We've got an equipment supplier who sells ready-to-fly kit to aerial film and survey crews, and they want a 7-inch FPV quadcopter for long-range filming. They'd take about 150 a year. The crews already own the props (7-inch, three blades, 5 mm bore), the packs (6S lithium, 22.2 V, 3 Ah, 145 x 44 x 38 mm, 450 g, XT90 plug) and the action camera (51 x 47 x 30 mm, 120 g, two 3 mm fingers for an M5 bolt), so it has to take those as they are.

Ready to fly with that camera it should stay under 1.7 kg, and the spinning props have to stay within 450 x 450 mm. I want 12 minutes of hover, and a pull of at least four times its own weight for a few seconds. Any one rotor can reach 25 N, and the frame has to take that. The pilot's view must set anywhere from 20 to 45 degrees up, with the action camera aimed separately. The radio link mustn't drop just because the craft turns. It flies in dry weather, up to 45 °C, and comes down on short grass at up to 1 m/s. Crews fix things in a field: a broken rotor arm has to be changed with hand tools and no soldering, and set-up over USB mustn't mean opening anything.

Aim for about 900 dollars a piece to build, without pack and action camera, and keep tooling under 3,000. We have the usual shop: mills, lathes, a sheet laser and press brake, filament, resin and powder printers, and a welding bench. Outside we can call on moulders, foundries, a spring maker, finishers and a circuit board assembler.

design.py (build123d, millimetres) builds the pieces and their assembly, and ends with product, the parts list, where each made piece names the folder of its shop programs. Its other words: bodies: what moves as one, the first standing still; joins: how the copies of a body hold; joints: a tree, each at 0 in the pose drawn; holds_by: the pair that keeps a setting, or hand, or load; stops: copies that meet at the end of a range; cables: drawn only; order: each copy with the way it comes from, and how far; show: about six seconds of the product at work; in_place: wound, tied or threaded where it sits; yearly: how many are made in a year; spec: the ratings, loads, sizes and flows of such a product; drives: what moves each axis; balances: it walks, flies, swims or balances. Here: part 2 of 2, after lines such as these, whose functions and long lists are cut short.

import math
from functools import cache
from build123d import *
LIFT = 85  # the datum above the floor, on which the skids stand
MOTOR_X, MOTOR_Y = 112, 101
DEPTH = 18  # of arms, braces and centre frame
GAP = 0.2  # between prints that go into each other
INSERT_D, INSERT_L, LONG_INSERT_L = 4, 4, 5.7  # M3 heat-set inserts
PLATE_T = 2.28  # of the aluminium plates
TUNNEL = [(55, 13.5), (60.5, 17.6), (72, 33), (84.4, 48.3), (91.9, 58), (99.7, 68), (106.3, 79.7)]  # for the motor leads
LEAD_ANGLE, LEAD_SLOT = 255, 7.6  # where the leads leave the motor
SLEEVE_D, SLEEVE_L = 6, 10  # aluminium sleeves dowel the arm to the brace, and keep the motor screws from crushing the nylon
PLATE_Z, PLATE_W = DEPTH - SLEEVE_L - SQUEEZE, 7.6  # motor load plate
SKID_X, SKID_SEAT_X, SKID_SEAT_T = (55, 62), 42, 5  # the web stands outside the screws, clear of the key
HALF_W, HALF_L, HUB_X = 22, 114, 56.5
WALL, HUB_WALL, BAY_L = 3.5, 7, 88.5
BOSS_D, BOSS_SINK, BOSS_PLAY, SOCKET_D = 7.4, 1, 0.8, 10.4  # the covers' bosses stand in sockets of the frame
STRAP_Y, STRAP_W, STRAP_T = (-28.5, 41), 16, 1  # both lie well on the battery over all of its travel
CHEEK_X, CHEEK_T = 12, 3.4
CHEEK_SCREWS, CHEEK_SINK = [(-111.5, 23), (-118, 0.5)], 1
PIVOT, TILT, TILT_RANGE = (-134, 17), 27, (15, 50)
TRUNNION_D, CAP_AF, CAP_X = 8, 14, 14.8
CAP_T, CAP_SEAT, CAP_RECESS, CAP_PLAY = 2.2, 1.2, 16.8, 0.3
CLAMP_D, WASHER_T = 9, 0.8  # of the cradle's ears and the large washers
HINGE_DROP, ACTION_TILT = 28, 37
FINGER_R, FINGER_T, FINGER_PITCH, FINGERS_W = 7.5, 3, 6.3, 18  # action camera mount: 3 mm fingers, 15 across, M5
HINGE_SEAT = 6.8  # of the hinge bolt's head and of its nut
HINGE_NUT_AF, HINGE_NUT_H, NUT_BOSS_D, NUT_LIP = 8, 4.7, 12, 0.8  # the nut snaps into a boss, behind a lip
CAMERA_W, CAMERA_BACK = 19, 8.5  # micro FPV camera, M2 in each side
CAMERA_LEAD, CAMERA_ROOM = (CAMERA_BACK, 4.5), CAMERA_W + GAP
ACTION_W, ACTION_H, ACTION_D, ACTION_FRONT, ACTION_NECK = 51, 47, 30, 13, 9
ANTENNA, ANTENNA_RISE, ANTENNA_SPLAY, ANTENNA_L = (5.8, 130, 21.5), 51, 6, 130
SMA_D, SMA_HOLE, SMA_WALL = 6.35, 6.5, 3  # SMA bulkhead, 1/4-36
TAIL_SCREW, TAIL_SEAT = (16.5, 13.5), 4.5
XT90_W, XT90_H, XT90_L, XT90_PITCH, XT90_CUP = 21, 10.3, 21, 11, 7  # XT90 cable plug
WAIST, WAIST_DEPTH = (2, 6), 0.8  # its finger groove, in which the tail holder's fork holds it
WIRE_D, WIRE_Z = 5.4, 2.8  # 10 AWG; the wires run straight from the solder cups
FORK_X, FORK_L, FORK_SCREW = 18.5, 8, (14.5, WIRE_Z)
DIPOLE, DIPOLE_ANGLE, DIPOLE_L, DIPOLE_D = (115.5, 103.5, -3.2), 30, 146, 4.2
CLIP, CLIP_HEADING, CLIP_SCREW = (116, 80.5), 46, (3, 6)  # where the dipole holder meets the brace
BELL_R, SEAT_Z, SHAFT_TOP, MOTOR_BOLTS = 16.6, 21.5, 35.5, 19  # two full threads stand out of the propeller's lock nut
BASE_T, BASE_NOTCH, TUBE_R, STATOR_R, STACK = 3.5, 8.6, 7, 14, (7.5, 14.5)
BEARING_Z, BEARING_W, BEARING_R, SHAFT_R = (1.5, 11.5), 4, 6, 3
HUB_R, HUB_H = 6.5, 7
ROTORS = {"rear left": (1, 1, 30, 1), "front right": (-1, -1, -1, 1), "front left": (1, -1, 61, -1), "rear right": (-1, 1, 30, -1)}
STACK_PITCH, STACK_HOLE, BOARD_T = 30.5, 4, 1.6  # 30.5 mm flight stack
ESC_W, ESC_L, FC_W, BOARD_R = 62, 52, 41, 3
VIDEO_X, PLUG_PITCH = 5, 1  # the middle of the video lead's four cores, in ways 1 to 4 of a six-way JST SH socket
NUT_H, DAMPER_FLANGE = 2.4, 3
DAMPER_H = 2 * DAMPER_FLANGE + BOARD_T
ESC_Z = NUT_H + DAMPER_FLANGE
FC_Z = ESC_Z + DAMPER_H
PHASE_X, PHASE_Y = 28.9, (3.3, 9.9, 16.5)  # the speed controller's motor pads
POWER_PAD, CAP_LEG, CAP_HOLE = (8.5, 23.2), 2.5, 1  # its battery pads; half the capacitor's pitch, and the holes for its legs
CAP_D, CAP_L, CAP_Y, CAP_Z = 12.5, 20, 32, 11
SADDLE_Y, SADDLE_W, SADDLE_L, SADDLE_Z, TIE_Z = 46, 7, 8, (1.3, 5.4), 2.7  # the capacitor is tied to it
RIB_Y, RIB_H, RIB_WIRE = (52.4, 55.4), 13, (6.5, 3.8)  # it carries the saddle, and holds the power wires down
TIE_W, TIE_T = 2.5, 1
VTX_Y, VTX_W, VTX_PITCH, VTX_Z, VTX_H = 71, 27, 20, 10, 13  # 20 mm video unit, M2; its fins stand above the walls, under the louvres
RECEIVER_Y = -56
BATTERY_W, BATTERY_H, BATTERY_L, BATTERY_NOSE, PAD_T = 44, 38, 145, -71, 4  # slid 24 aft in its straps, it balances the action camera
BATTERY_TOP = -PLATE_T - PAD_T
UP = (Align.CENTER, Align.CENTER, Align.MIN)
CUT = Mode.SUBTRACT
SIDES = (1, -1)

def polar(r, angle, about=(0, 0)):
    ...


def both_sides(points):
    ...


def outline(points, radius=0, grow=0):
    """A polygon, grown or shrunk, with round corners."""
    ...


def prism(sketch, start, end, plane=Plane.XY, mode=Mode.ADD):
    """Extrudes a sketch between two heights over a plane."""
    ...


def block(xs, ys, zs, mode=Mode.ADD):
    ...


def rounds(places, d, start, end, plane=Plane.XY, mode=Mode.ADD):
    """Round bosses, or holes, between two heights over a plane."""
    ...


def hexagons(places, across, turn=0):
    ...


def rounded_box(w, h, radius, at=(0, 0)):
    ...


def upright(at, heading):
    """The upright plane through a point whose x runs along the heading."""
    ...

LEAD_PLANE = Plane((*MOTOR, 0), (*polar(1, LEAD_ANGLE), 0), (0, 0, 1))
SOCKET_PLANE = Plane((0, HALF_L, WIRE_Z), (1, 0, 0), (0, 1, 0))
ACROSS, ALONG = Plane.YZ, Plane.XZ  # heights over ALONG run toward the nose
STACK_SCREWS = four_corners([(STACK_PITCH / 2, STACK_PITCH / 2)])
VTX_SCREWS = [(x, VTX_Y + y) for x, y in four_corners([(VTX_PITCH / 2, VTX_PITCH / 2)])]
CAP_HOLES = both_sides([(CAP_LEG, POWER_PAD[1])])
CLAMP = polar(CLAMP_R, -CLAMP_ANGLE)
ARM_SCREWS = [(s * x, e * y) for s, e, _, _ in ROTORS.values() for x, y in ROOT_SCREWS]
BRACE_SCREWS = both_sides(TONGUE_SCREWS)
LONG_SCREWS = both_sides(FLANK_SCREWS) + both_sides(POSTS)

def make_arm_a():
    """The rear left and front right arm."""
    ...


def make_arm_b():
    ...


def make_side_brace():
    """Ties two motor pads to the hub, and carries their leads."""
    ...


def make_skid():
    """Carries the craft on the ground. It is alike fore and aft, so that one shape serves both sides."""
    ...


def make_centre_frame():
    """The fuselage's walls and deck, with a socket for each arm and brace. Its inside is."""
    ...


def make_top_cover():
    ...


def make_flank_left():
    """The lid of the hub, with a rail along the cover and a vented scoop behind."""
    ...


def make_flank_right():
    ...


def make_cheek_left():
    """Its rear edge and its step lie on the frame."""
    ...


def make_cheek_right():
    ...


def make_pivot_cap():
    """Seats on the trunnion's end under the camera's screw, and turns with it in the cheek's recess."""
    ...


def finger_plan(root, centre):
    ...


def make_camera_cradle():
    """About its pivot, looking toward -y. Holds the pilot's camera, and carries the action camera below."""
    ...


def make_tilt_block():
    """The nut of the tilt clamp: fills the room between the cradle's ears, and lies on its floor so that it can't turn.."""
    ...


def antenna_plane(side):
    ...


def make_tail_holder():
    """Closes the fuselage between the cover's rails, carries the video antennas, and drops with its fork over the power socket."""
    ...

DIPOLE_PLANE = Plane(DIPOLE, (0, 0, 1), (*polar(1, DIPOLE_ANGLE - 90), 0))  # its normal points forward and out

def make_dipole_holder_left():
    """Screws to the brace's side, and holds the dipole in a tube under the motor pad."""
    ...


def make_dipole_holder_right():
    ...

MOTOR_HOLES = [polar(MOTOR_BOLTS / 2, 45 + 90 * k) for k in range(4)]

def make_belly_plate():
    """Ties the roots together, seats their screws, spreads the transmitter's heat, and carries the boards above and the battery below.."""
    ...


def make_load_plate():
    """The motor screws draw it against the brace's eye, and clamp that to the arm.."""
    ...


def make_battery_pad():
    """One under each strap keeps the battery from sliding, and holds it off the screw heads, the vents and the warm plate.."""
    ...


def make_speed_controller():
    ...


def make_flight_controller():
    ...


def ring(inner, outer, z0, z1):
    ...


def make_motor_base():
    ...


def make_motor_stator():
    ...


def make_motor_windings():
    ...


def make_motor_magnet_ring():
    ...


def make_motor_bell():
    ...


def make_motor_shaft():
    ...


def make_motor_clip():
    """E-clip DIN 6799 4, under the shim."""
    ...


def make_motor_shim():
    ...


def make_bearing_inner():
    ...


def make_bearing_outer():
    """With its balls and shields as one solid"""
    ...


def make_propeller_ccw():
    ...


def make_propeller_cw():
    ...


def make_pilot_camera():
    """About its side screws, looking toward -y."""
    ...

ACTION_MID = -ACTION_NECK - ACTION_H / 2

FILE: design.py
def make_action_camera():
    """Upside down, about its hinge, looking toward -y."""
    lens, button = (-ACTION_W / 2 + 15, -ACTION_NECK - ACTION_H + 15), (13.5, ACTION_MID - 0.5)
    with BuildPart() as camera:
        prism(rounded_box(ACTION_W, ACTION_H, 6.5, (0, ACTION_MID)), ACTION_FRONT - ACTION_D, ACTION_FRONT, ALONG)
        faces = camera.faces().sort_by(Axis.Y)
        fillet(faces[0].edges() + faces[-1].edges(), 1.5)
        prism(rounded_box(30, 30, 6.5, lens), ACTION_FRONT - 2, ACTION_FRONT + 6.5, ALONG)
        chamfer(camera.faces().sort_by(Axis.Y)[0].edges(), 1)
        prism(rounded_box(11, 11, 2, button) - rounded_box(9, 9, 1.2, button), ACTION_FRONT - 0.7, ACTION_FRONT, ALONG, CUT)
        prism(rounded_box(26, 26, 4.8, lens) - rounded_box(25, 25, 4.3, lens), ACTION_FRONT + 6.1, ACTION_FRONT + 6.5, ALONG, CUT)  # round the glass
        rounds([(button[0] + dx, ACTION_MID - 17.5) for dx in (0, 6)], 1.6, ACTION_FRONT - 0.5, ACTION_FRONT, ALONG, CUT)  # lamp and microphone
        prism(rounded_box(5, 2, 0.8, (1, ACTION_MID + 9)), ACTION_W / 2 - 0.6, ACTION_W / 2, ACROSS, CUT)  # microphone
        for s in SIDES:
            x = s * FINGER_PITCH / 2
            prism(finger_plan(-ACTION_NECK, 0), x - FINGER_T / 2, x + FINGER_T / 2, ACROSS)
        rounds([(0, 0)], 5.2, -FINGERS_W, FINGERS_W, ACROSS, CUT)
    return camera.part


SMA_NUT, SMA_TOP = 1.8, 7.5


def make_sma_jack():
    with BuildPart() as jack:
        rounds([(0, 0)], SMA_D, -SMA_WALL, SMA_TOP)
        prism(hexagons([(0, 0)], 8), -SMA_WALL - 2, -SMA_WALL)
        rounds([(0, 0)], 3.4, -SMA_WALL - 7, -SMA_WALL - 2)
    return jack.part


def make_sma_plug():
    with BuildPart() as plug:
        prism(hexagons([(0, 0)], 8), SMA_NUT, SMA_NUT + 8)
        rounds([(0, 0)], SMA_D, SMA_NUT, SMA_TOP + 0.5, mode=CUT)
    return plug.part


def make_video_antenna():
    with BuildPart() as antenna:
        rounds([(0, 0)], 14, ANTENNA_L - 14.5, ANTENNA_L)
        fillet(antenna.edges().filter_by(GeomType.CIRCLE), 1.5)
        rounds([(0, 0)], 4.4, SMA_NUT + 8, ANTENNA_L - 14)
    return antenna.part


def make_dipole():
    with BuildPart() as dipole:
        for s in SIDES:
            rounds([(0, 0)], 3.6, s * (DIPOLE_L / 2 - 13), s * DIPOLE_L / 2)
        fillet(dipole.edges().filter_by(GeomType.CIRCLE), 1)
        rounds([(0, 0)], 1.7, -DIPOLE_L / 2 + 2, DIPOLE_L / 2 - 2)
        rounds([(0, 0)], DIPOLE_D, -20, 20)
    return dipole.part


def make_battery():
    with BuildPart() as pack:
        Box(BATTERY_W, BATTERY_L, BATTERY_H, align=(Align.CENTER, Align.MIN, Align.MAX))
        fillet(pack.edges(), 1.5)
    return pack.part


def make_battery_strap():
    """Hook and loop, closed round the battery and the belly plate.."""
    low, high = BATTERY_TOP - BATTERY_H, 0
    with BuildPart() as strap:
        prism(rounded_box(BATTERY_W + 2 * STRAP_T, high - low + 2 * STRAP_T, STRAP_T + GAP, (0, (low + high) / 2)), -STRAP_W / 2, STRAP_W / 2, ALONG)
        prism(rounded_box(BATTERY_W, high - low, GAP, (0, (low + high) / 2)), -STRAP_W / 2, STRAP_W / 2, ALONG, CUT)
    return strap.part


def make_video_transmitter():
    """Board, shield and finned heat sink.."""
    with BuildPart() as unit:
        prism(rounded_box(VTX_W, VTX_W + 2, 2), 0, VTX_H)
        for k in range(-3, 4):
            block((3.4 * k - 1, 3.4 * k + 1), (-VTX_W, VTX_W), (VTX_H - 4, VTX_H), CUT)
        rounds([(x, y - VTX_Y) for x, y in VTX_SCREWS], 2, 0, 6, mode=CUT)
    return unit.part


def make_receiver():
    """In its heat-shrink sleeve, on foam tape.."""
    with BuildPart() as unit:
        Box(18, 22, 5, align=UP)
        fillet(unit.edges().filter_by(Axis.Y), 1.2)
    return unit.part


def make_capacitor():
    """Lying along y, its legs bent down to the board.."""
    with BuildPart() as capacitor:
        rounds([(0, CAP_Z)], CAP_D, -CAP_Y - CAP_L, -CAP_Y, ALONG)
        fillet(capacitor.edges().filter_by(GeomType.CIRCLE), 0.8)
        for s in SIDES:
            rounds([(s * CAP_LEG, CAP_Z)], 0.8, -CAP_Y, -POWER_PAD[1], ALONG)
        rounds(CAP_HOLES, CAP_HOLE - 0.1, ESC_Z - 1, CAP_Z + 0.5)
    return capacitor.part


def make_cable_tie():
    """Drawn tight round the capacitor and its saddle.."""
    with BuildSketch() as bundle:
        with BuildLine():
            Line((-SADDLE_W / 2, TIE_Z), (SADDLE_W / 2, TIE_Z))
            CenterArc((0, CAP_Z), CAP_D / 2, 0, 360)
        make_hull()
    with BuildPart() as tie:
        prism(offset(bundle.sketch, TIE_T, mode=Mode.PRIVATE), -TIE_W / 2, TIE_W / 2, ALONG)
        prism(bundle.sketch, -TIE_W / 2, TIE_W / 2, ALONG, CUT)
        block((-2.5, 2.5), (-2.35, 2.35), (CAP_Z + CAP_D / 2 + 0.1, CAP_Z + CAP_D / 2 + 3.7))
    return tie.part


def xt90_plan(grow=0):
    """Two corners are cut off, so that it goes in one way. As on every XT90 that end is minus, and the square end, at +x, is plus."""
    w, h = XT90_W / 2, XT90_H / 2
    return outline([(w, h), (-w + 2.5, h), (-w, h - 2.5), (-w, -h + 2.5), (-w + 2.5, -h), (w, -h)], grow=grow)


XT90_PINS, XT90_MOUTH, XT90_GRIP = both_sides([(XT90_PITCH / 2, 0)]), 11, 11


def make_power_socket():
    """The half with the pins, about the middle of its back."""
    with BuildPart() as socket:
        prism(xt90_plan(), 0, XT90_L)
        prism(xt90_plan(1) - xt90_plan(-WAIST_DEPTH), *WAIST, mode=CUT)
        prism(xt90_plan(-0.9), XT90_L - XT90_MOUTH, XT90_L, mode=CUT)
        rounds(XT90_PINS, 4.5, 0, XT90_L - 1)
        rounds(XT90_PINS, WIRE_D, -XT90_CUP, 0)
    return socket.part


def make_battery_plug():
    with BuildPart() as plug:
        prism(xt90_plan(-0.9), XT90_L - XT90_MOUTH, XT90_L)
        prism(xt90_plan(), XT90_L, XT90_L + XT90_GRIP)
        rounds(XT90_PINS, 4.5, XT90_L - XT90_MOUTH, XT90_L, mode=CUT)
    return plug.part


def make_damper():
    with BuildPart() as damper:
        rounds([(0, 0)], 6.4, 0, DAMPER_H)
        add(ring(STACK_HOLE / 2, 4, DAMPER_FLANGE, DAMPER_FLANGE + BOARD_T), mode=CUT)
        rounds([(0, 0)], 3.05, 0, DAMPER_H, mode=CUT)
    return damper.part


# Fasteners

def make_screw(d, length, head, height, key, button=False):
    with BuildPart() as screw:
        Cylinder(head / 2, height, align=UP)
        if button:
            fillet(screw.edges().sort_by(Axis.Z)[-1], 0.8 * height)
        rounds([(0, 0)], d, -length, 0)
        prism(hexagons([(0, 0)], key), 0.4 * height, height, mode=CUT)
    return screw.part


def make_m3_screw(length):
    return make_screw(3, length, 5.7, 1.65, 2, True)


def make_m2_screw(length):
    return make_screw(2, length, 3.8, 2, 1.5)


def make_nut(d, across, height, collar=0, flange=0):
    with BuildPart() as nut:
        prism(hexagons([(0, 0)], across), 0, height)
        if collar:
            rounds([(0, 0)], across - 0.3, height, height + collar)
        if flange:
            Cylinder(flange / 2, 1, align=UP)
        rounds([(0, 0)], d, 0, height + collar, mode=CUT)
    return nut.part


def make_insert(length):
    return ring(1.5, INSERT_D / 2, -length, 0)


def make_sleeve():
    return ring(1.6, SLEEVE_D / 2, 0, SLEEVE_L)


def make_standoff():
    """Leads the transmitter's heat down to the belly plate.."""
    with BuildPart() as standoff:
        prism(hexagons([(0, 0)], 4, 30), 0, VTX_Z)
        rounds([(0, 0)], 2, VTX_Z, VTX_Z + 3)
        rounds([(0, 0)], 2, 0, 5, mode=CUT)
    return standoff.part


def make_washer():
    return ring(1.6, CLAMP_D / 2, 0, WASHER_T)


# Places

DATUM = Pos(0, 0, LIFT)
HALF_TURN = Rot(0, 0, 180)
CRADLE = DATUM * Pos(0, *PIVOT) * Rot(-TILT, 0, 0)
ACTION = CRADLE * Pos(0, 0, -HINGE_DROP) * Rot(TILT - ACTION_TILT, 0, 0)
SOCKET = DATUM * Location(SOCKET_PLANE)
MOTORS = [DATUM * Pos(s * MOTOR_X, e * MOTOR_Y, DEPTH) * Rot(0, 0, math.degrees(math.atan2(e * polar(1, LEAD_ANGLE)[1], s * polar(1, LEAD_ANGLE)[0])))
          for s, e, _, _ in ROTORS.values()]
PROPELLERS = [DATUM * Pos(s * MOTOR_X, e * MOTOR_Y, DEPTH + SEAT_Z) * Rot(0, 0, angle) for s, e, angle, _ in ROTORS.values()]
ANTENNAS = [DATUM * Location(antenna_plane(s)) for s in SIDES]


def facing(at, way, base=DATUM):
    """The place at a point whose z points the given way."""
    return base * Location(Plane(at, z_dir=way))


def from_below(places, z):
    return [facing((x, y, z), (0, 0, -1)) for x, y in places]


def from_sides(places, x, base=DATUM):
    return [facing((s * x, y, z), (s, 0, 0), base) for s in SIDES for y, z in places]


def from_behind(places, y):
    return [facing((x, y, z), (0, 1, 0)) for x, z in both_sides(places)]


def flipped(v, side, end=1):
    return side * v.X, end * v.Y, v.Z


def on_clips(height):
    seat = upright(CLIP, CLIP_HEADING)
    return [facing(flipped(seat.from_local_coords((*CLIP_SCREW, height)), s), flipped(seat.z_dir, s)) for s in SIDES]


if __name__ == "__main__":
    arm_a, arm_b, brace, cap, plate = make_arm_a(), make_arm_b(), make_side_brace(), make_pivot_cap(), make_load_plate()
    skid = make_skid()
    base, stator, windings, magnets = make_motor_base(), make_motor_stator(), make_motor_windings(), make_motor_magnet_ring()
    bell, shaft, clip, shim = make_motor_bell(), make_motor_shaft(), make_motor_clip(), make_motor_shim()
    inner, outer, ccw, cw = make_bearing_inner(), make_bearing_outer(), make_propeller_ccw(), make_propeller_cw()
    jack, plug, antenna, dipole = make_sma_jack(), make_sma_plug(), make_video_antenna(), make_dipole()
    strap, pad, damper, washer = make_battery_strap(), make_battery_pad(), make_damper(), make_washer()
    insert, long_insert, sleeve, standoff = make_insert(INSERT_L), make_insert(LONG_INSERT_L), make_sleeve(), make_standoff()
    m3 = {length: make_m3_screw(length) for length in (6, 8, 10, 12, 16, 20, 25)}
    m2 = {length: make_m2_screw(length) for length in (6, 10)}
    nut, lock_nut = make_nut(3, 5.5, NUT_H), make_nut(3, 5.5, NUT_H, collar=1.6)
    prop_nut, sma_nut = make_nut(5, 8, 5, flange=11.8), make_nut(SMA_D, 8, SMA_NUT)
    assembly = Compound(children=[
        DATUM * make_centre_frame(),  # Centre frame-1
        DATUM * Pos(0, 0, -PLATE_T) * make_belly_plate(),  # Belly plate-1
        *[place * arm_a for place in (DATUM, DATUM * HALF_TURN)],  # Arm A
        *[place * arm_b for place in (DATUM * HALF_TURN, DATUM)],  # Arm B
        *[place * brace for place in (DATUM, DATUM * HALF_TURN)],  # Side brace
        *[place * skid for place in (DATUM, DATUM * HALF_TURN)],  # Skid
        DATUM * make_top_cover(),  # Top cover-1
        DATUM * make_flank_left(),  # Left flank-1
        DATUM * make_flank_right(),  # Right flank-1
        DATUM * make_cheek_left(),  # Left cheek-1
        DATUM * make_cheek_right(),  # Right cheek-1
        *[DATUM * Location(Plane((s * CAP_X, *PIVOT), (0, *polar(1, 15)), (s, 0, 0))) * cap for s in SIDES],  # Pivot cap
        CRADLE * make_camera_cradle(),  # Camera cradle-1
        CRADLE * make_tilt_block(),  # Tilt block-1
        DATUM * make_tail_holder(),  # Tail holder-1
        DATUM * make_dipole_holder_left(),  # Left dipole holder-1
        DATUM * make_dipole_holder_right(),  # Right dipole holder-1
        *[place * Pos(0, 0, PLATE_Z - PLATE_T - DEPTH) * plate for place in MOTORS],  # Motor load plate
        *[DATUM * Pos(0, y, BATTERY_TOP) * pad for y in STRAP_Y],  # Battery pad
        DATUM * Pos(0, 0, ESC_Z) * make_speed_controller(),  # Speed controller board-1
        DATUM * Pos(0, 0, FC_Z) * make_flight_controller(),  # Flight controller board-1
        *[place * base for place in MOTORS],  # Motor base
        *[place * stator for place in MOTORS],  # Motor stator
        *[place * windings for place in MOTORS],  # Motor windings
        *[place * magnets for place in MOTORS],  # Motor magnet ring
        *[place * bell for place in MOTORS],  # Motor bell
        *[place * shaft for place in MOTORS],  # Motor shaft
        *[place * clip for place in MOTORS],  # Motor clip
        *[place * shim for place in MOTORS],  # Motor shim
        *[place * Pos(0, 0, z) * inner for z in BEARING_Z for place in MOTORS],  # Motor bearing inner ring
        *[place * Pos(0, 0, z) * outer for z in BEARING_Z for place in MOTORS],  # Motor bearing outer ring
        *[place * ccw for place in PROPELLERS[:2]],  # Propeller CCW
        *[place * cw for place in PROPELLERS[2:]],  # Propeller CW
        *[place * Pos(0, 0, HUB_H) * prop_nut for place in PROPELLERS],  # Propeller nut
        CRADLE * make_pilot_camera(),  # Pilot camera-1
        ACTION * make_action_camera(),  # Action camera-1
        *[place * jack for place in ANTENNAS],  # Antenna jack
        *[place * sma_nut for place in ANTENNAS],  # Antenna jack nut
        *[place * plug for place in ANTENNAS],  # Antenna plug
        *[place * antenna for place in ANTENNAS],  # Video antenna
        *[facing(flipped(DIPOLE_PLANE.origin, s), flipped(DIPOLE_PLANE.z_dir, s)) * dipole for s in SIDES],  # Dipole
        DATUM * Pos(0, BATTERY_NOSE, BATTERY_TOP) * make_battery(),  # Battery-1
        *[DATUM * Pos(0, y, 0) * strap for y in STRAP_Y],  # Battery strap
        SOCKET * make_power_socket(),  # Power socket-1
        SOCKET * make_battery_plug(),  # Battery plug-1
        DATUM * make_capacitor(),  # Capacitor-1
        DATUM * Pos(0, SADDLE_Y, 0) * make_cable_tie(),  # Cable tie-1
        DATUM * Pos(0, VTX_Y, VTX_Z) * make_video_transmitter(),  # Video transmitter-1
        DATUM * Pos(0, RECEIVER_Y, DEPTH) * make_receiver(),  # Receiver-1
        *[DATUM * Pos(x, y, z - DAMPER_FLANGE) * damper for z in (ESC_Z, FC_Z) for x, y in STACK_SCREWS],  # Damper
        *[place * m3[20] for place in from_below(ARM_SCREWS, -PLATE_T)],  # Frame screw
        *[place * m3[25] for place in from_below(BRACE_SCREWS, -PLATE_T - SKID_SEAT_T)],  # Skid screw
        *[DATUM * Pos(x, y, DEPTH) * long_insert for x, y in ARM_SCREWS],  # Arm insert
        *[DATUM * Pos(x, y, DEPTH) * insert for x, y in BRACE_SCREWS],  # Hub insert
        *[place * m3[25] for place in from_below(LONG_SCREWS, -PLATE_T)],  # Cover screw
        *[place * insert for place in from_below(LONG_SCREWS, DEPTH - BOSS_SINK)],  # Cover insert
        *[place * m3[25] for place in from_below(STACK_SCREWS, -PLATE_T)],  # Stack screw
        *[DATUM * Pos(x, y, 0) * nut for x, y in STACK_SCREWS],  # Stack nut
        *[DATUM * Pos(x, y, NUT_H + 2 * DAMPER_H) * lock_nut for x, y in STACK_SCREWS],  # Stack lock nut
        *[facing((x, y, PLATE_Z - PLATE_T - DEPTH), (0, 0, -1), place) * m3[16] for place in MOTORS for x, y in MOTOR_HOLES],  # Motor screw
        *[place * Pos(x, y, -SLEEVE_L) * sleeve for place in MOTORS for x, y in MOTOR_HOLES],  # Motor sleeve
        *[DATUM * Pos(x, y, 0) * standoff for x, y in VTX_SCREWS],  # Transmitter standoff
        *[place * m2[6] for place in from_below(VTX_SCREWS, -PLATE_T)],  # Transmitter screw
        *[place * m3[8] for place in from_sides(CHEEK_SCREWS, CHEEK_X + CHEEK_T - CHEEK_SINK)],  # Cheek screw
        *[place * long_insert for place in from_sides(CHEEK_SCREWS, CHEEK_X)],  # Cheek insert
        *[place * m3[10] for place in from_behind([TAIL_SCREW, FORK_SCREW], HALF_L + TAIL_SEAT)],  # Tail screw
        *[place * long_insert for place in from_behind([TAIL_SCREW, FORK_SCREW], HALF_L)],  # Tail insert
        *[place * m3[6] for place in on_clips(2)],  # Holder screw
        *[place * insert for place in on_clips(0)],  # Holder insert
        *[place * m2[10] for place in from_sides([(0, 0)], CAP_X + CAP_SEAT, CRADLE)],  # Pivot screw
        *[place * long_insert for place in from_sides([CLAMP], CAMERA_ROOM / 2, CRADLE)],  # Tilt insert
        *[place * washer for place in from_sides([CLAMP], CHEEK_X + CHEEK_T, CRADLE)],  # Tilt washer
        *[place * m3[12] for place in from_sides([CLAMP], CHEEK_X + CHEEK_T + WASHER_T, CRADLE)],  # Tilt screw
        facing((HINGE_SEAT, 0, -HINGE_DROP), (1, 0, 0), CRADLE) * make_screw(5, 22, 9.5, 2.75, 3, True),  # Hinge bolt-1
        CRADLE * Location(Plane((-HINGE_SEAT, 0, -HINGE_DROP), (0, 1, 0), (-1, 0, 0))) * make_nut(5, HINGE_NUT_AF, HINGE_NUT_H, collar=1.5),  # Hinge nut-1
    ])


def printed(folder, colour="#161616"):
    return {"folder": folder, "material": "PA12", "finish": colour + " plastic"}


def bought(name, material, finish, grams, **more):
    return {"bought": name, "material": material, "finish": finish, "grams": grams, **more}


def standard(name, finish="blackened steel"):
    return {"bought": name, "finish": finish}


def locked(name, finish="blackened steel"):
    """A nylon patch on the thread keeps it from shaking loose."""
    return standard(f"{name} with nylon patch", finish)


def thread(male, d, pitch, start, end):
    return {"male": male, "d": d, "pitch": pitch, "from": start, "to": end}


def copies(name, *numbers):
    """Copies 1 to n for one number, else from the first to the second."""
    first, last = numbers if len(numbers) == 2 else (1, numbers[0])
    return [f"{name}-{k}" for k in range(first, last + 1)]


def world(place):
    return list(place.position)


GREY = "#484848"
MOTOR_UNIT = "brushless outrunner motor 2807, 1300 KV, 12N14P, 25.2 V 42 A, sensorless, shaft M5"
ANTENNA_UNIT = "video antenna 5.8 GHz, circular, 130 mm, SMA plug"

pieces = {
    "Centre frame": printed("centre_frame"),
    "Belly plate": {"folder": "belly_plate", "material": "aluminium 5052-H32", "finish": "black anodised aluminium"},
    "Arm A": printed("arm_a"),
    "Arm B": printed("arm_b"),
    "Side brace": printed("side_brace"),
    "Skid": printed("skid"),
    "Top cover": printed("top_cover"),
    "Left flank": printed("flank_left"),
    "Right flank": printed("flank_right"),
    "Left cheek": printed("cheek_left"),
    "Right cheek": printed("cheek_right"),
    "Pivot cap": printed("pivot_cap", GREY),
    "Camera cradle": printed("camera_cradle", GREY),
    "Tilt block": printed("tilt_block", GREY),
    "Tail holder": printed("tail_holder", GREY),
    "Left dipole holder": printed("dipole_holder_left", GREY),
    "Right dipole holder": printed("dipole_holder_right", GREY),
    "Motor load plate": {"folder": "load_plate", "material": "aluminium 5052-H32", "finish": "aluminium"},
    "Battery pad": {"folder": "battery_pad", "material": "rubber EPDM", "finish": "black rubber"},
    "Speed controller board": {"folder": "speed_controller", "material": "FR4", "finish": "black plastic"},
    "Flight controller board": {"folder": "flight_controller", "material": "FR4", "finish": "green plastic"},
    "Motor base": bought(MOTOR_UNIT, "aluminium 7075", "#454545 paint", 6, threads=[thread(False, 3, 0.5, [x, y, 0], [x, y, BASE_T]) for x, y in MOTOR_HOLES]),
    "Motor stator": bought(MOTOR_UNIT, "electrical steel", "#2f5a3c paint", 10),
    "Motor windings": bought(MOTOR_UNIT, "copper", "copper", 9),
    "Motor magnet ring": bought(MOTOR_UNIT, "steel and N52H magnets", "#454545 paint", 12),
    "Motor bell": bought(MOTOR_UNIT, "aluminium 7075", "#454545 paint", 3.5),
    "Motor shaft": bought(MOTOR_UNIT, "stainless steel 420", "#606060 paint", 4.2, threads=[thread(True, 5, 0.8, [0, 0, SEAT_Z + 3], [0, 0, SHAFT_TOP])]),
    "Motor clip": bought(MOTOR_UNIT, "spring steel", "blackened steel", 0.2),
    "Motor shim": bought(MOTOR_UNIT, "brass", "brass", 0.05),
    "Motor bearing inner ring": bought(MOTOR_UNIT, "bearing steel", "steel", 0.5),
    "Motor bearing outer ring": bought(MOTOR_UNIT, "bearing steel", "steel", 1),
    "Propeller CCW": bought("propeller 7 x 3.5 x 3, anticlockwise, bore 5", "PA6-GF30", "#5c5c5c plastic", 8),
    "Propeller CW": bought("propeller 7 x 3.5 x 3, clockwise, bore 5", "PA6-GF30", "#5c5c5c plastic", 8),
    "Propeller nut": bought("flange lock nut M5, low, aluminium", "aluminium 7075", "#505050 paint", 0.7, threads=[thread(False, 5, 0.8, [0, 0, 0], [0, 0, 5])]),
    "Pilot camera": bought("digital FPV camera, micro 19 mm, 3.3 V 0.5 W", "aluminium", "#d0d0d0 paint", 8,
                           threads=[thread(False, 2, 0.4, [s * CAMERA_W / 2, 0, 0], [s * 5, 0, 0]) for s in SIDES]),
    "Action camera": bought("action camera, mini, with its own cell and folding fingers", "PC", "#989898 paint", 120),
    "Antenna jack": bought("SMA bulkhead jack with U.FL pigtail", "brass", "brass", 2.5, threads=[thread(True, SMA_D, 0.706, [0, 0, -1], [0, 0, SMA_TOP])]),
    "Antenna jack nut": bought("SMA panel nut 1/4-36", "brass", "brass", 0.4, threads=[thread(False, SMA_D, 0.706, [0, 0, 0], [0, 0, SMA_NUT])]),
    "Antenna plug": bought(ANTENNA_UNIT, "brass", "brass", 2, threads=[thread(False, SMA_D, 0.706, [0, 0, SMA_NUT], [0, 0, SMA_TOP + 0.5])]),
    "Video antenna": bought(ANTENNA_UNIT, "ABS", "#101010 plastic", 9),
    "Dipole": bought("T dipole antenna 915 MHz, soft overmoulded, with U.FL lead", "TPE", "#202020 plastic", 3.5),
    # Its balance lead, which only the charger uses, is tucked under the rear strap and isn't drawn
    "Battery": bought("lithium polymer battery 6S, 22.2 V, 3 Ah, 75 C, with balance lead", "lithium polymer", "#909090 plastic", 450),
    "Battery strap": bought("hook-and-loop battery strap 16 x 250", "nylon webbing", "black fabric", 4, flexible=True),
    "Power socket": bought("XT90 male cable connector, 90 A lasting, 120 A burst", "PA6", "black plastic", 8),
    "Battery plug": bought("XT90 female plug on the battery's lead, 90 A lasting, 120 A burst", "PA6", "black plastic", 8),
    "Capacitor": bought("electrolytic capacitor 1000 uF 35 V, low ESR, 12.5 x 20", "aluminium", "aluminium", 4),
    "Cable tie": bought("cable tie 2.5 x 100, nylon, 80 N", "pa66", "black plastic", 0.3, flexible=True),
    "Video transmitter": bought("digital video transmitter 5.8 GHz, 9 V 8 W, two antennas, with heat sink", "aluminium", "#303030 paint", 22,
                                threads=[thread(False, 2, 0.4, [x, y - VTX_Y, 0], [x, y - VTX_Y, 6]) for x, y in VTX_SCREWS]),
    "Receiver": bought("diversity receiver 915 MHz, 5 V 0.5 W, on foam tape", "FR4", "#284a78 plastic", 3),
    "Damper": bought("silicone stack damper M3, for a 4 mm hole", "silicone", "#d8b020 plastic", 0.2),
    "Frame screw": locked("ISO7380 M3x20"),
    "Skid screw": locked("ISO7380 M3x25"),
    "Arm insert": standard("INSERT M3x5.7", "brass"),
    "Hub insert": standard("INSERT M3x4", "brass"),
    "Cover screw": locked("ISO7380 M3x25"),
    "Cover insert": standard("INSERT M3x4", "brass"),
    "Stack screw": locked("ISO7380 M3x25"),
    "Stack nut": standard("ISO4032 M3"),
    "Stack lock nut": standard("ISO10511 M3"),
    "Motor screw": locked("ISO7380 M3x16"),
    "Motor sleeve": bought("aluminium round spacer M3 x 10, plain, outside 6", "aluminium", "aluminium", 0.55),
    "Transmitter standoff": bought("male-female hexagon standoff M2 x 10 + 3, 4 across flats, aluminium", "aluminium", "aluminium", 0.35,
                                   threads=[thread(False, 2, 0.4, [0, 0, 0], [0, 0, 5]), thread(True, 2, 0.4, [0, 0, VTX_Z], [0, 0, VTX_Z + 3])]),
    "Transmitter screw": locked("ISO4762 M2x6"),
    "Cheek screw": locked("ISO7380 M3x8"),
    "Cheek insert": standard("INSERT M3x5.7", "brass"),
    "Tail screw": locked("ISO7380 M3x10"),
    "Tail insert": standard("INSERT M3x5.7", "brass"),
    "Holder screw": locked("ISO7380 M3x6"),
    "Holder insert": standard("INSERT M3x4", "brass"),
    "Pivot screw": locked("ISO4762 M2x10", "steel"),
    "Tilt insert": standard("INSERT M3x5.7", "brass"),
    "Tilt washer": bought("large or penny washer ISO7093 M3, 9 x 0.8, zinc steel", "steel", "blackened steel", 0.35),
    "Tilt screw": locked("ISO7380 M3x12"),
    "Hinge bolt": standard("ISO7380 M5x22", "steel"),
    "Hinge nut": standard("ISO7040 M5", "steel"),
}

TURNING = ("Motor magnet ring", "Motor bell", "Motor shaft", "Motor clip", "Motor shim")
STANDING = ("Motor base", "Motor stator", "Motor windings")
PROPELLER_COPIES = copies("Propeller CCW", 2) + copies("Propeller CW", 2)


def motor_parts(k, names, ring_name):
    return [f"{name}-{k}" for name in names] + [f"Motor bearing {ring_name} ring-{n}" for n in (k, k + 4)]


def put(what, way, travel=30):
    return {"put": [what] if isinstance(what, str) else what, "from": list(way), "travel": travel}


def put_along(name, places, travel=30):
    """A step for each copy, along its own axis."""
    return [put(f"{name}-{k}", place.z_axis.direction, travel) for k, place in enumerate(places, 1)]


def cable(d, colour, points, first_body="frame"):
    """Through points about the airframe's datum."""
    spots = [Vector(*p) + Vector(0, 0, LIFT) for p in points]
    legs = [(b - a).normalized() for a, b in zip(spots, spots[1:])]
    ways = [legs[0], *((a + b).normalized() for a, b in zip(legs, legs[1:])), legs[-1]]
    return {"d": d, "finish": colour + " rubber",
            "through": [[first_body if k == 0 else "frame", list(p), list(w)] for k, (p, w) in enumerate(zip(spots, ways))]}


def in_tunnel(aside, z):
    """From the motor pad to the hub, this far to the outer side of the tunnel's middle."""
    way = Edge.make_spline([(*p, z) for p in TUNNEL])
    return [way.position_at(t) + way.tangent_at(t).cross(Vector(0, 0, aside)) for t in (0.95, 0.75, 0.5, 0.25, 0.1, 0)]


def phase_lead(side, end, k):
    aside, z = ((1.3, 7.2), (0, 9.4), (-1.3, 7.2))[k]
    drop = [LEAD_PLANE.from_local_coords((r, (1 - k) * pitch, h))
            for r, pitch, h in ((11.4, 2.4, DEPTH + STACK[0] - 2.3), (11.5, 2.4, z + 10.5), (13.9, 2.2, z + 4.2), (19.4, 1.4, z + 0.9))]
    pad = Vector(PHASE_X, PHASE_Y[k], ESC_Z + BOARD_T + 1.15)
    hub = [Vector(47, 9 + 2.4 * k, z), Vector(38, 7 + 4 * k, 8.4), pad]
    return cable(2.3, "black", [flipped(p, side, end) for p in drop + in_tunnel(aside, z) + hub])


def dipole_lead(side):
    drop = [Vector(DIPOLE) + Vector(-1.8, -1, 0), Vector(110, 96, -2.6), Vector(107.2, 83.5, -2.8), Vector(*TUNNEL[-1], 1.2), Vector(104.8, 79.4, 6.5), Vector(102.6, 76.5, 10.4)]
    hub = [Vector(*p) for p in ((47, 13.6, 11.2), (40, 11, 11.8), (36.8, 2, 13), (36.5, -14, 13), (32, -24, 13.5), (22, -28, 14.5), (14, -31, 18),
                                (8, -36.5, 20.5), (6, RECEIVER_Y + 15, 20.5), (6, RECEIVER_Y + 11, 20.5))]
    return cable(1.1, "grey", [flipped(p, side) for p in drop + in_tunnel(-1.9, 11.2)[1:] + hub])


def pigtail(side):
    ferrule = [tuple(antenna_plane(side).from_local_coords((0, 0, -SMA_WALL - s))) for s in (7, 8.5)]
    notch = [(4, 120.2, 10.9), (2.3, 117, 11.4), (0.7, HALF_L, 13.3), (0.7, 108, 15), (0.7, BAY_L, 15), (0.7, VTX_Y + VTX_W / 2 + 1, 15)]
    return cable(1.1, "grey", ferrule + [(side * x, y, z) for x, y, z in notch])


def power_wire(side, colour):
    """Down from its pad, through the rib, between the transmitter's standoffs, and straight into its solder cup."""
    x, top = XT90_PITCH / 2, ESC_Z + BOARD_T + WIRE_D / 2
    way = [(*POWER_PAD, top), (8.8, 27, top - 0.1), (9.3, 36.5, 6.7), (8.3, SADDLE_Y, 4.1), (RIB_WIRE[0], sum(RIB_Y) / 2, 3.5), (5.1, 61.5, 3), (5, VTX_Y, WIRE_Z),
           (5.2, 81, WIRE_Z), (x, BAY_L, WIRE_Z), (x, 98, WIRE_Z), (x, HALF_L - XT90_CUP, WIRE_Z)]
    return cable(WIRE_D, colour, [(side * x, y, z) for x, y, z in way])


def battery_lead(side, colour):
    """A half loop from the plug, down and to the right, and forward to the pack.."""
    x, end, radius, lean = side * XT90_PITCH / 2, HALF_L + XT90_L + XT90_GRIP, 18, 50
    loop = [polar(radius, 90 - turn, (end + 2, -radius)) for turn in range(0, 181, 15)]
    loop = [(x + drop * math.sin(math.radians(lean)), y, WIRE_Z + drop * math.cos(math.radians(lean))) for y, drop in loop]
    tail = BATTERY_NOSE + BATTERY_L
    return cable(WIRE_D, colour, [(x, end, WIRE_Z), *loop, (x - 26, 136, -21), (x - 12, 104, -26), (x - 10, tail + 12, -26), (x - 10, tail, -26)])


PLUG_Z = FC_Z + BOARD_T + 1.5


def stack_lead():
    """Eight cores at the sockets' 1 mm pitch, looped from board to board."""
    low = ESC_Z + BOARD_T + 1.5
    radius = (PLUG_Z - low) / 2
    loop = [(-ESC_L / 2, low), *[polar(radius, 270 - turn, (-ESC_L / 2 - 2, low + radius)) for turn in range(0, 181, 45)], (-FC_W / 2, PLUG_Z)]
    return [cable(0.8, colour, [((k - 3.5) * PLUG_PITCH, y, z) for y, z in loop]) for k, colour in enumerate(["red", "black"] + 6 * ["white"])]


def serial_lead(points):
    """Plus, ground, transmit and receive, side by side."""
    spots = [Vector(*p) for p in points]
    ways = [spots[min(k + 1, len(spots) - 1)] - spots[max(k - 1, 0)] for k in range(len(spots))]
    return [cable(0.8, colour, [tuple(p + Vector(w.Y, -w.X).normalized() * (1.5 - k) * PLUG_PITCH) for p, w in zip(spots, ways)])
            for k, colour in enumerate(("red", "black", "yellow", "white"))]


ABOVE, BELOW, LEFT, RIGHT, AHEAD, BEHIND = (0, 0, 1), (0, 0, -1), (1, 0, 0), (-1, 0, 0), (0, -1, 0), (0, 1, 0)
ARM_COPIES = copies("Arm A", 2) + copies("Arm B", 2)


def share(name, k, each):
    """The copies that belong to the kth corner or side."""
    return copies(name, each * (k - 1) + 1, each * k)


def fit_brace(k, name):
    """Its peg locates it in the frame, which lies on its back."""
    inserted = [{"put": [f"Side brace-{k}"]}, put_along("Holder insert", on_clips(0))[k - 1]]
    return [{"group": f"{name} brace", "steps": inserted}, put(f"@{name} brace", BELOW)]


def fit_corner(k, name):
    """The arm drops into its socket, with its sleeves in the brace's eye; each piece is screwed fast before the next comes."""
    inserted = [{"put": [ARM_COPIES[k - 1]]}, put(share("Arm insert", k, 2), ABOVE), put(share("Motor sleeve", k, 4), ABOVE)]
    return [{"group": f"{name} arm", "steps": inserted}, put(f"@{name} arm", ABOVE), put(share("Frame screw", k, 2), BELOW),
            put(motor_parts(k, STANDING, "outer") + motor_parts(k, TURNING, "inner"), ABOVE),
            put(f"Motor load plate-{k}", BELOW), put(share("Motor screw", k, 4), BELOW)]


def fit_cheek(k, name, way):
    return [put(f"{name} cheek-1", way, 8), *[put(f"{part}-{k}", way) for part in ("Tilt washer", "Tilt screw", "Pivot cap", "Pivot screw")]]

product = {
    "name": "7-inch FPV quadcopter drone",
    "yearly": 150,
    "pieces": pieces,
    "balances": True,
    "bodies": {
        "frame": ["Centre frame-1"],
        **{f"{name} rotor": motor_parts(k, TURNING, "inner") + [PROPELLER_COPIES[k - 1], f"Propeller nut-{k}"] for k, name in enumerate(ROTORS, 1)},
        "cradle": ["Camera cradle-1", "Pilot camera-1", "Tilt block-1", "Hinge bolt-1", "Hinge nut-1",
                   *[copy for name in ("Pivot cap", "Pivot screw", "Tilt insert", "Tilt washer", "Tilt screw") for copy in copies(name, 2)]],
        "action camera": ["Action camera-1"],
    },
    "joins": [
        # The inserts are knurled, and melted in with a hot tip rather than pressed cold
        *[[insert, "Left flank-1", "press"] for insert in copies("Cover insert", 2)],
        *[[insert, "Right flank-1", "press"] for insert in copies("Cover insert", 3, 4)],
        *[[insert, "Top cover-1", "press"] for insert in copies("Cover insert", 5, 8)],
        *[[insert, "Centre frame-1", "press"] for insert in copies("Hub insert", 6) + copies("Cheek insert", 4) + copies("Tail insert", 4)],
        *[[f"Holder insert-{k}", f"Side brace-{k}", "press"] for k in (1, 2)],
        *[[insert, "Tilt block-1", "press"] for insert in copies("Tilt insert", 2)],
        *[[insert, arm, "press"] for k, arm in enumerate(ARM_COPIES, 1) for insert in share("Arm insert", k, 2)],
        # Pressed cold
        *[[sleeve, arm, "press"] for k, arm in enumerate(ARM_COPIES, 1) for sleeve in share("Motor sleeve", k, 4)],
        ["Dipole-1", "Left dipole holder-1", "press"],
        ["Dipole-2", "Right dipole holder-1", "press"],
        ["Hinge nut-1", "Camera cradle-1", "snap"],
        ["Capacitor-1", "Speed controller board-1", "solder"],
        *[["Cable tie-1", other, "tie"] for other in ("Capacitor-1", "Centre frame-1")],
        ["Receiver-1", "Centre frame-1", "glue"],  # double-sided foam tape
        *[[pad, "Belly plate-1", "glue"] for pad in copies("Battery pad", 2)],  # self-adhesive
        ["Battery plug-1", "Power socket-1", "press"],  # its sprung contacts hold it, and it is pulled by hand after each flight
        # The straps close with hook and loop, and open by hand
        *[[strap, other, "tie"] for strap in copies("Battery strap", 2) for other in ("Battery-1", "Belly plate-1")],
    ],
    "joints": [
        *[{"name": f"{name} rotor", "type": "hinge", "on": "frame", "moves": f"{name} rotor", "at": world(place), "axis": [0, 0, rotor[3]]}
          for (name, rotor), place in zip(ROTORS.items(), PROPELLERS)],
        # Both cameras are set by hand with their screws slackened; the skids keep them off the floor at every setting
        {"name": "camera tilt", "type": "hinge", "on": "frame", "moves": "cradle", "at": world(CRADLE), "axis": [-1, 0, 0],
         "range": [angle - TILT for angle in TILT_RANGE], "holds_by": ["Camera cradle-1", "Left cheek-1"]},
        {"name": "action camera hinge", "type": "hinge", "on": "cradle", "moves": "action camera", "at": world(ACTION), "axis": [-1, 0, 0],
         "range": [-74, 77], "holds_by": ["Action camera-1", "Camera cradle-1"]},
    ],
    "stops": [{"joint": "camera tilt", "at": angle - TILT, "between": ["Tilt screw-1", "Left cheek-1"]} for angle in TILT_RANGE],
    # 16 A lasting and 42 A for seconds, at 7.3 N mm per ampere; 21,500 rpm under the propeller
    "drives": [{"joint": f"{name} rotor", "by": [f"Motor stator-{k}", f"Motor magnet ring-{k}"], "rated": 0.12, "peak": 0.3, "speed": 21500 * 6, "brake": False}
               for k, name in enumerate(ROTORS, 1)],
    # Rails
    #   VBAT   22.2 V (25.2 full), 12 A in a hover, up to 25 A cruising, 64 A with all motors at their lasting torque: battery, XT90, two 10 AWG wires,
    #          speed controller. Each motor takes up to 42 A; the flight controller reads the shunts and holds the sum to 120 A for 5 s and 90 A after that
    #   10 V   0.3 A, converter on the speed controller: its gate drivers and, through a 3.3 V regulator, its four processors
    #   9 V    1 A, converter on the flight controller, switched from the radio: video transmitter, which feeds the pilot's camera
    #   5 V    0.5 A, converter on the flight controller: receiver, and 3.3 V for processor, gyro and barometer
    # Loads and inputs
    #   each motor     a six-transistor bridge of the speed controller, three 18 AWG leads; its place is sensed on the idle phase
    #   each bridge    a DShot output of the flight controller, by the eight-way lead, which also brings VBAT and the shunt's signal
    #   receiver       UART 1, four cores in a four-way plug; a coaxial lead to each dipole
    #   transmitter    UART 3, four cores in a six-way plug, which the receiver's socket doesn't take; a pigtail to each antenna jack; the camera's lead
    #   stop           no button: the radio disarms, a lost link trips the failsafe, and the XT90 plug isolates
    #   heat           a thermistor beside each bridge, reported back over DShot: from 105 degrees C the flight controller lowers the current
    #                  of all four motors together, to 10 A each at the least
    #   protection     no fuse or cut-off, which would drop the craft: the flight controller limits the current, and warns of a low pack in the goggles and by beeper
    #   set-up         USB-C, boot button and lamp, through the port in the right flank
    # The leads' small plugs aren't drawn: each lead ends at its socket or solder pad
    "cables": [
        *[phase_lead(s, e, k) for s, e, _, _ in ROTORS.values() for k in range(3)],
        power_wire(1, "red"), power_wire(-1, "black"), battery_lead(1, "red"), battery_lead(-1, "black"),
        *[dipole_lead(s) for s in SIDES],
        *[pigtail(s) for s in SIDES],
        *stack_lead(),
        *serial_lead([(VIDEO_X, FC_W / 2, PLUG_Z), (VIDEO_X, 24, PLUG_Z), (9.6, 33, PLUG_Z), (10, 48, 15.5), (10, VTX_Y - VTX_W / 2 - 1, 15)]),
        *serial_lead([(FC_W / 2, 0, PLUG_Z), (23, 0, PLUG_Z), (28, -2.4, PLUG_Z), (30, -9, PLUG_Z), (25, -18, PLUG_Z), (15, -23.5, 17), (4, -30, 21),
                      (0, RECEIVER_Y + 18, 21), (0, RECEIVER_Y + 11, 20.5)]),
        cable(2, "black", [(0, *polar(math.hypot(*CAMERA_LEAD), math.degrees(math.atan2(*CAMERA_LEAD[::-1])) - TILT, PIVOT)),
                           (0, -121, 17.6), (0, -116.5, 20), (0, -111, 21.6), (0, -95, 22), (0, -70, 26), (0, -35, 28), (-5, 20, 28),
                           (-9, 38, 23), (-9.5, 49, 17), (-9.5, VTX_Y - VTX_W / 2 - 1, 15.5)], "cradle"),
    ],
    "order": [
        {"put": ["Centre frame-1"]},
        put(copies("Hub insert", 6), ABOVE), put(copies("Cheek insert", 2), LEFT), put(copies("Cheek insert", 3, 4), RIGHT), put(copies("Tail insert", 4), BEHIND),
        put("Power socket-1", BEHIND),  # with its wires soldered on, which are laid in their arches
        *fit_brace(1, "left"), *fit_brace(2, "right"),
        {"group": "floor", "steps": [
            {"put": ["Video transmitter-1"]}, put(copies("Transmitter standoff", 4), BELOW), put("Belly plate-1", BELOW), put(copies("Transmitter screw", 4), BELOW),
            put(copies("Stack screw", 4), BELOW), put(copies("Stack nut", 4), ABOVE),
            put(copies("Battery pad", 2), BELOW), {"put": copies("Battery strap", 2), "in_place": "threaded"}]},
        put("@floor", BELOW, 40), put(copies("Skid", 2), BELOW), put(copies("Skid screw", 6), BELOW),
        *[step for k, name in enumerate(ROTORS, 1) for step in fit_corner(k, name)],
        *[step for k, (name, place) in enumerate(zip(("Left", "Right"), on_clips(0)), 1)
          for step in (put(f"{name} dipole holder-1", place.z_axis.direction), put(f"Holder screw-{k}", place.z_axis.direction))],
        *[put(f"Dipole-{k}", flipped(-DIPOLE_PLANE.z_dir, s), 100) for k, s in enumerate(SIDES, 1)],
        {"group": "speed controller", "steps": [{"put": ["Speed controller board-1"]}, put(copies("Damper", 4), ABOVE, 10)]},
        put("@speed controller", ABOVE), put("Capacitor-1", ABOVE),
        {"put": ["Cable tie-1"], "in_place": "tied"},
        {"group": "flight controller", "steps": [{"put": ["Flight controller board-1"]}, put(copies("Damper", 5, 8), ABOVE, 10)]},
        put("@flight controller", ABOVE), put(copies("Stack lock nut", 4), ABOVE),
        put("Receiver-1", ABOVE),
        {"group": "tail", "steps": [
            {"put": ["Tail holder-1"]},
            *[put(f"Antenna jack-{k}", -place.z_axis.direction) for k, place in enumerate(ANTENNAS, 1)],
            *put_along("Antenna jack nut", ANTENNAS)]},
        put("@tail", ABOVE, 40), put(copies("Tail screw", 4), BEHIND),
        {"group": "tilt block", "steps": [{"put": ["Tilt block-1"]}, put("Tilt insert-1", LEFT), put("Tilt insert-2", RIGHT)]},
        {"group": "nose", "steps": [
            {"put": ["Camera cradle-1"]}, put("Hinge nut-1", RIGHT), *[put(name, CRADLE.y_axis.direction) for name in ("Pilot camera-1", "@tilt block")],
            *fit_cheek(1, "Left", LEFT), *fit_cheek(2, "Right", RIGHT)]},
        put("@nose", AHEAD, 40), put(copies("Cheek screw", 2), LEFT, 12), put(copies("Cheek screw", 3, 4), RIGHT, 12),
        # Every lead is now plugged or soldered, from above, and the fuselage is closed
        {"group": "left flank", "steps": [{"put": ["Left flank-1"]}, put(copies("Cover insert", 2), BELOW)]},
        {"group": "right flank", "steps": [{"put": ["Right flank-1"]}, put(copies("Cover insert", 3, 4), BELOW)]},
        {"group": "cover", "steps": [{"put": ["Top cover-1"]}, put(copies("Cover insert", 5, 8), BELOW)]},
        put("@left flank", ABOVE), put(copies("Cover screw", 2), BELOW), put("@right flank", ABOVE), put(copies("Cover screw", 3, 4), BELOW),
        put("@cover", ABOVE), put(copies("Cover screw", 5, 8), BELOW),
        put("Action camera-1", -ACTION.z_axis.direction), put("Hinge bolt-1", LEFT),
        *[put([f"Antenna plug-{k}", f"Video antenna-{k}"], place.z_axis.direction) for k, place in enumerate(ANTENNAS, 1)],
        put("Battery-1", BELOW, 50),  # into the open straps
        *[step for k, name in enumerate(PROPELLER_COPIES, 1) for step in (put(name, ABOVE), put(f"Propeller nut-{k}", ABOVE))],
        put("Battery plug-1", BEHIND),
    ],
    "show": [
        {"move": {"camera tilt": 20, "action camera hinge": 15}, "seconds": 1},
        {"move": {"camera tilt": 0, "action camera hinge": 0}, "seconds": 1},
        {"move": {f"{name} rotor": 360 for name in ROTORS}, "seconds": 1},
        {"move": {f"{name} rotor": 3600 for name in ROTORS}, "seconds": 3, "steady": True},
    ],
    "spec": {
        "grams": 1440,  # an estimate
        "volts": 22.2, "watts": 266, "run_hours": 0.2, "rpm": 21500, "use": "outdoor",
        "loads": [{"on": base, "newtons": 25, "way": [0, 0, 1]} for base in copies("Motor base", 4)],  # full thrust
    },
}
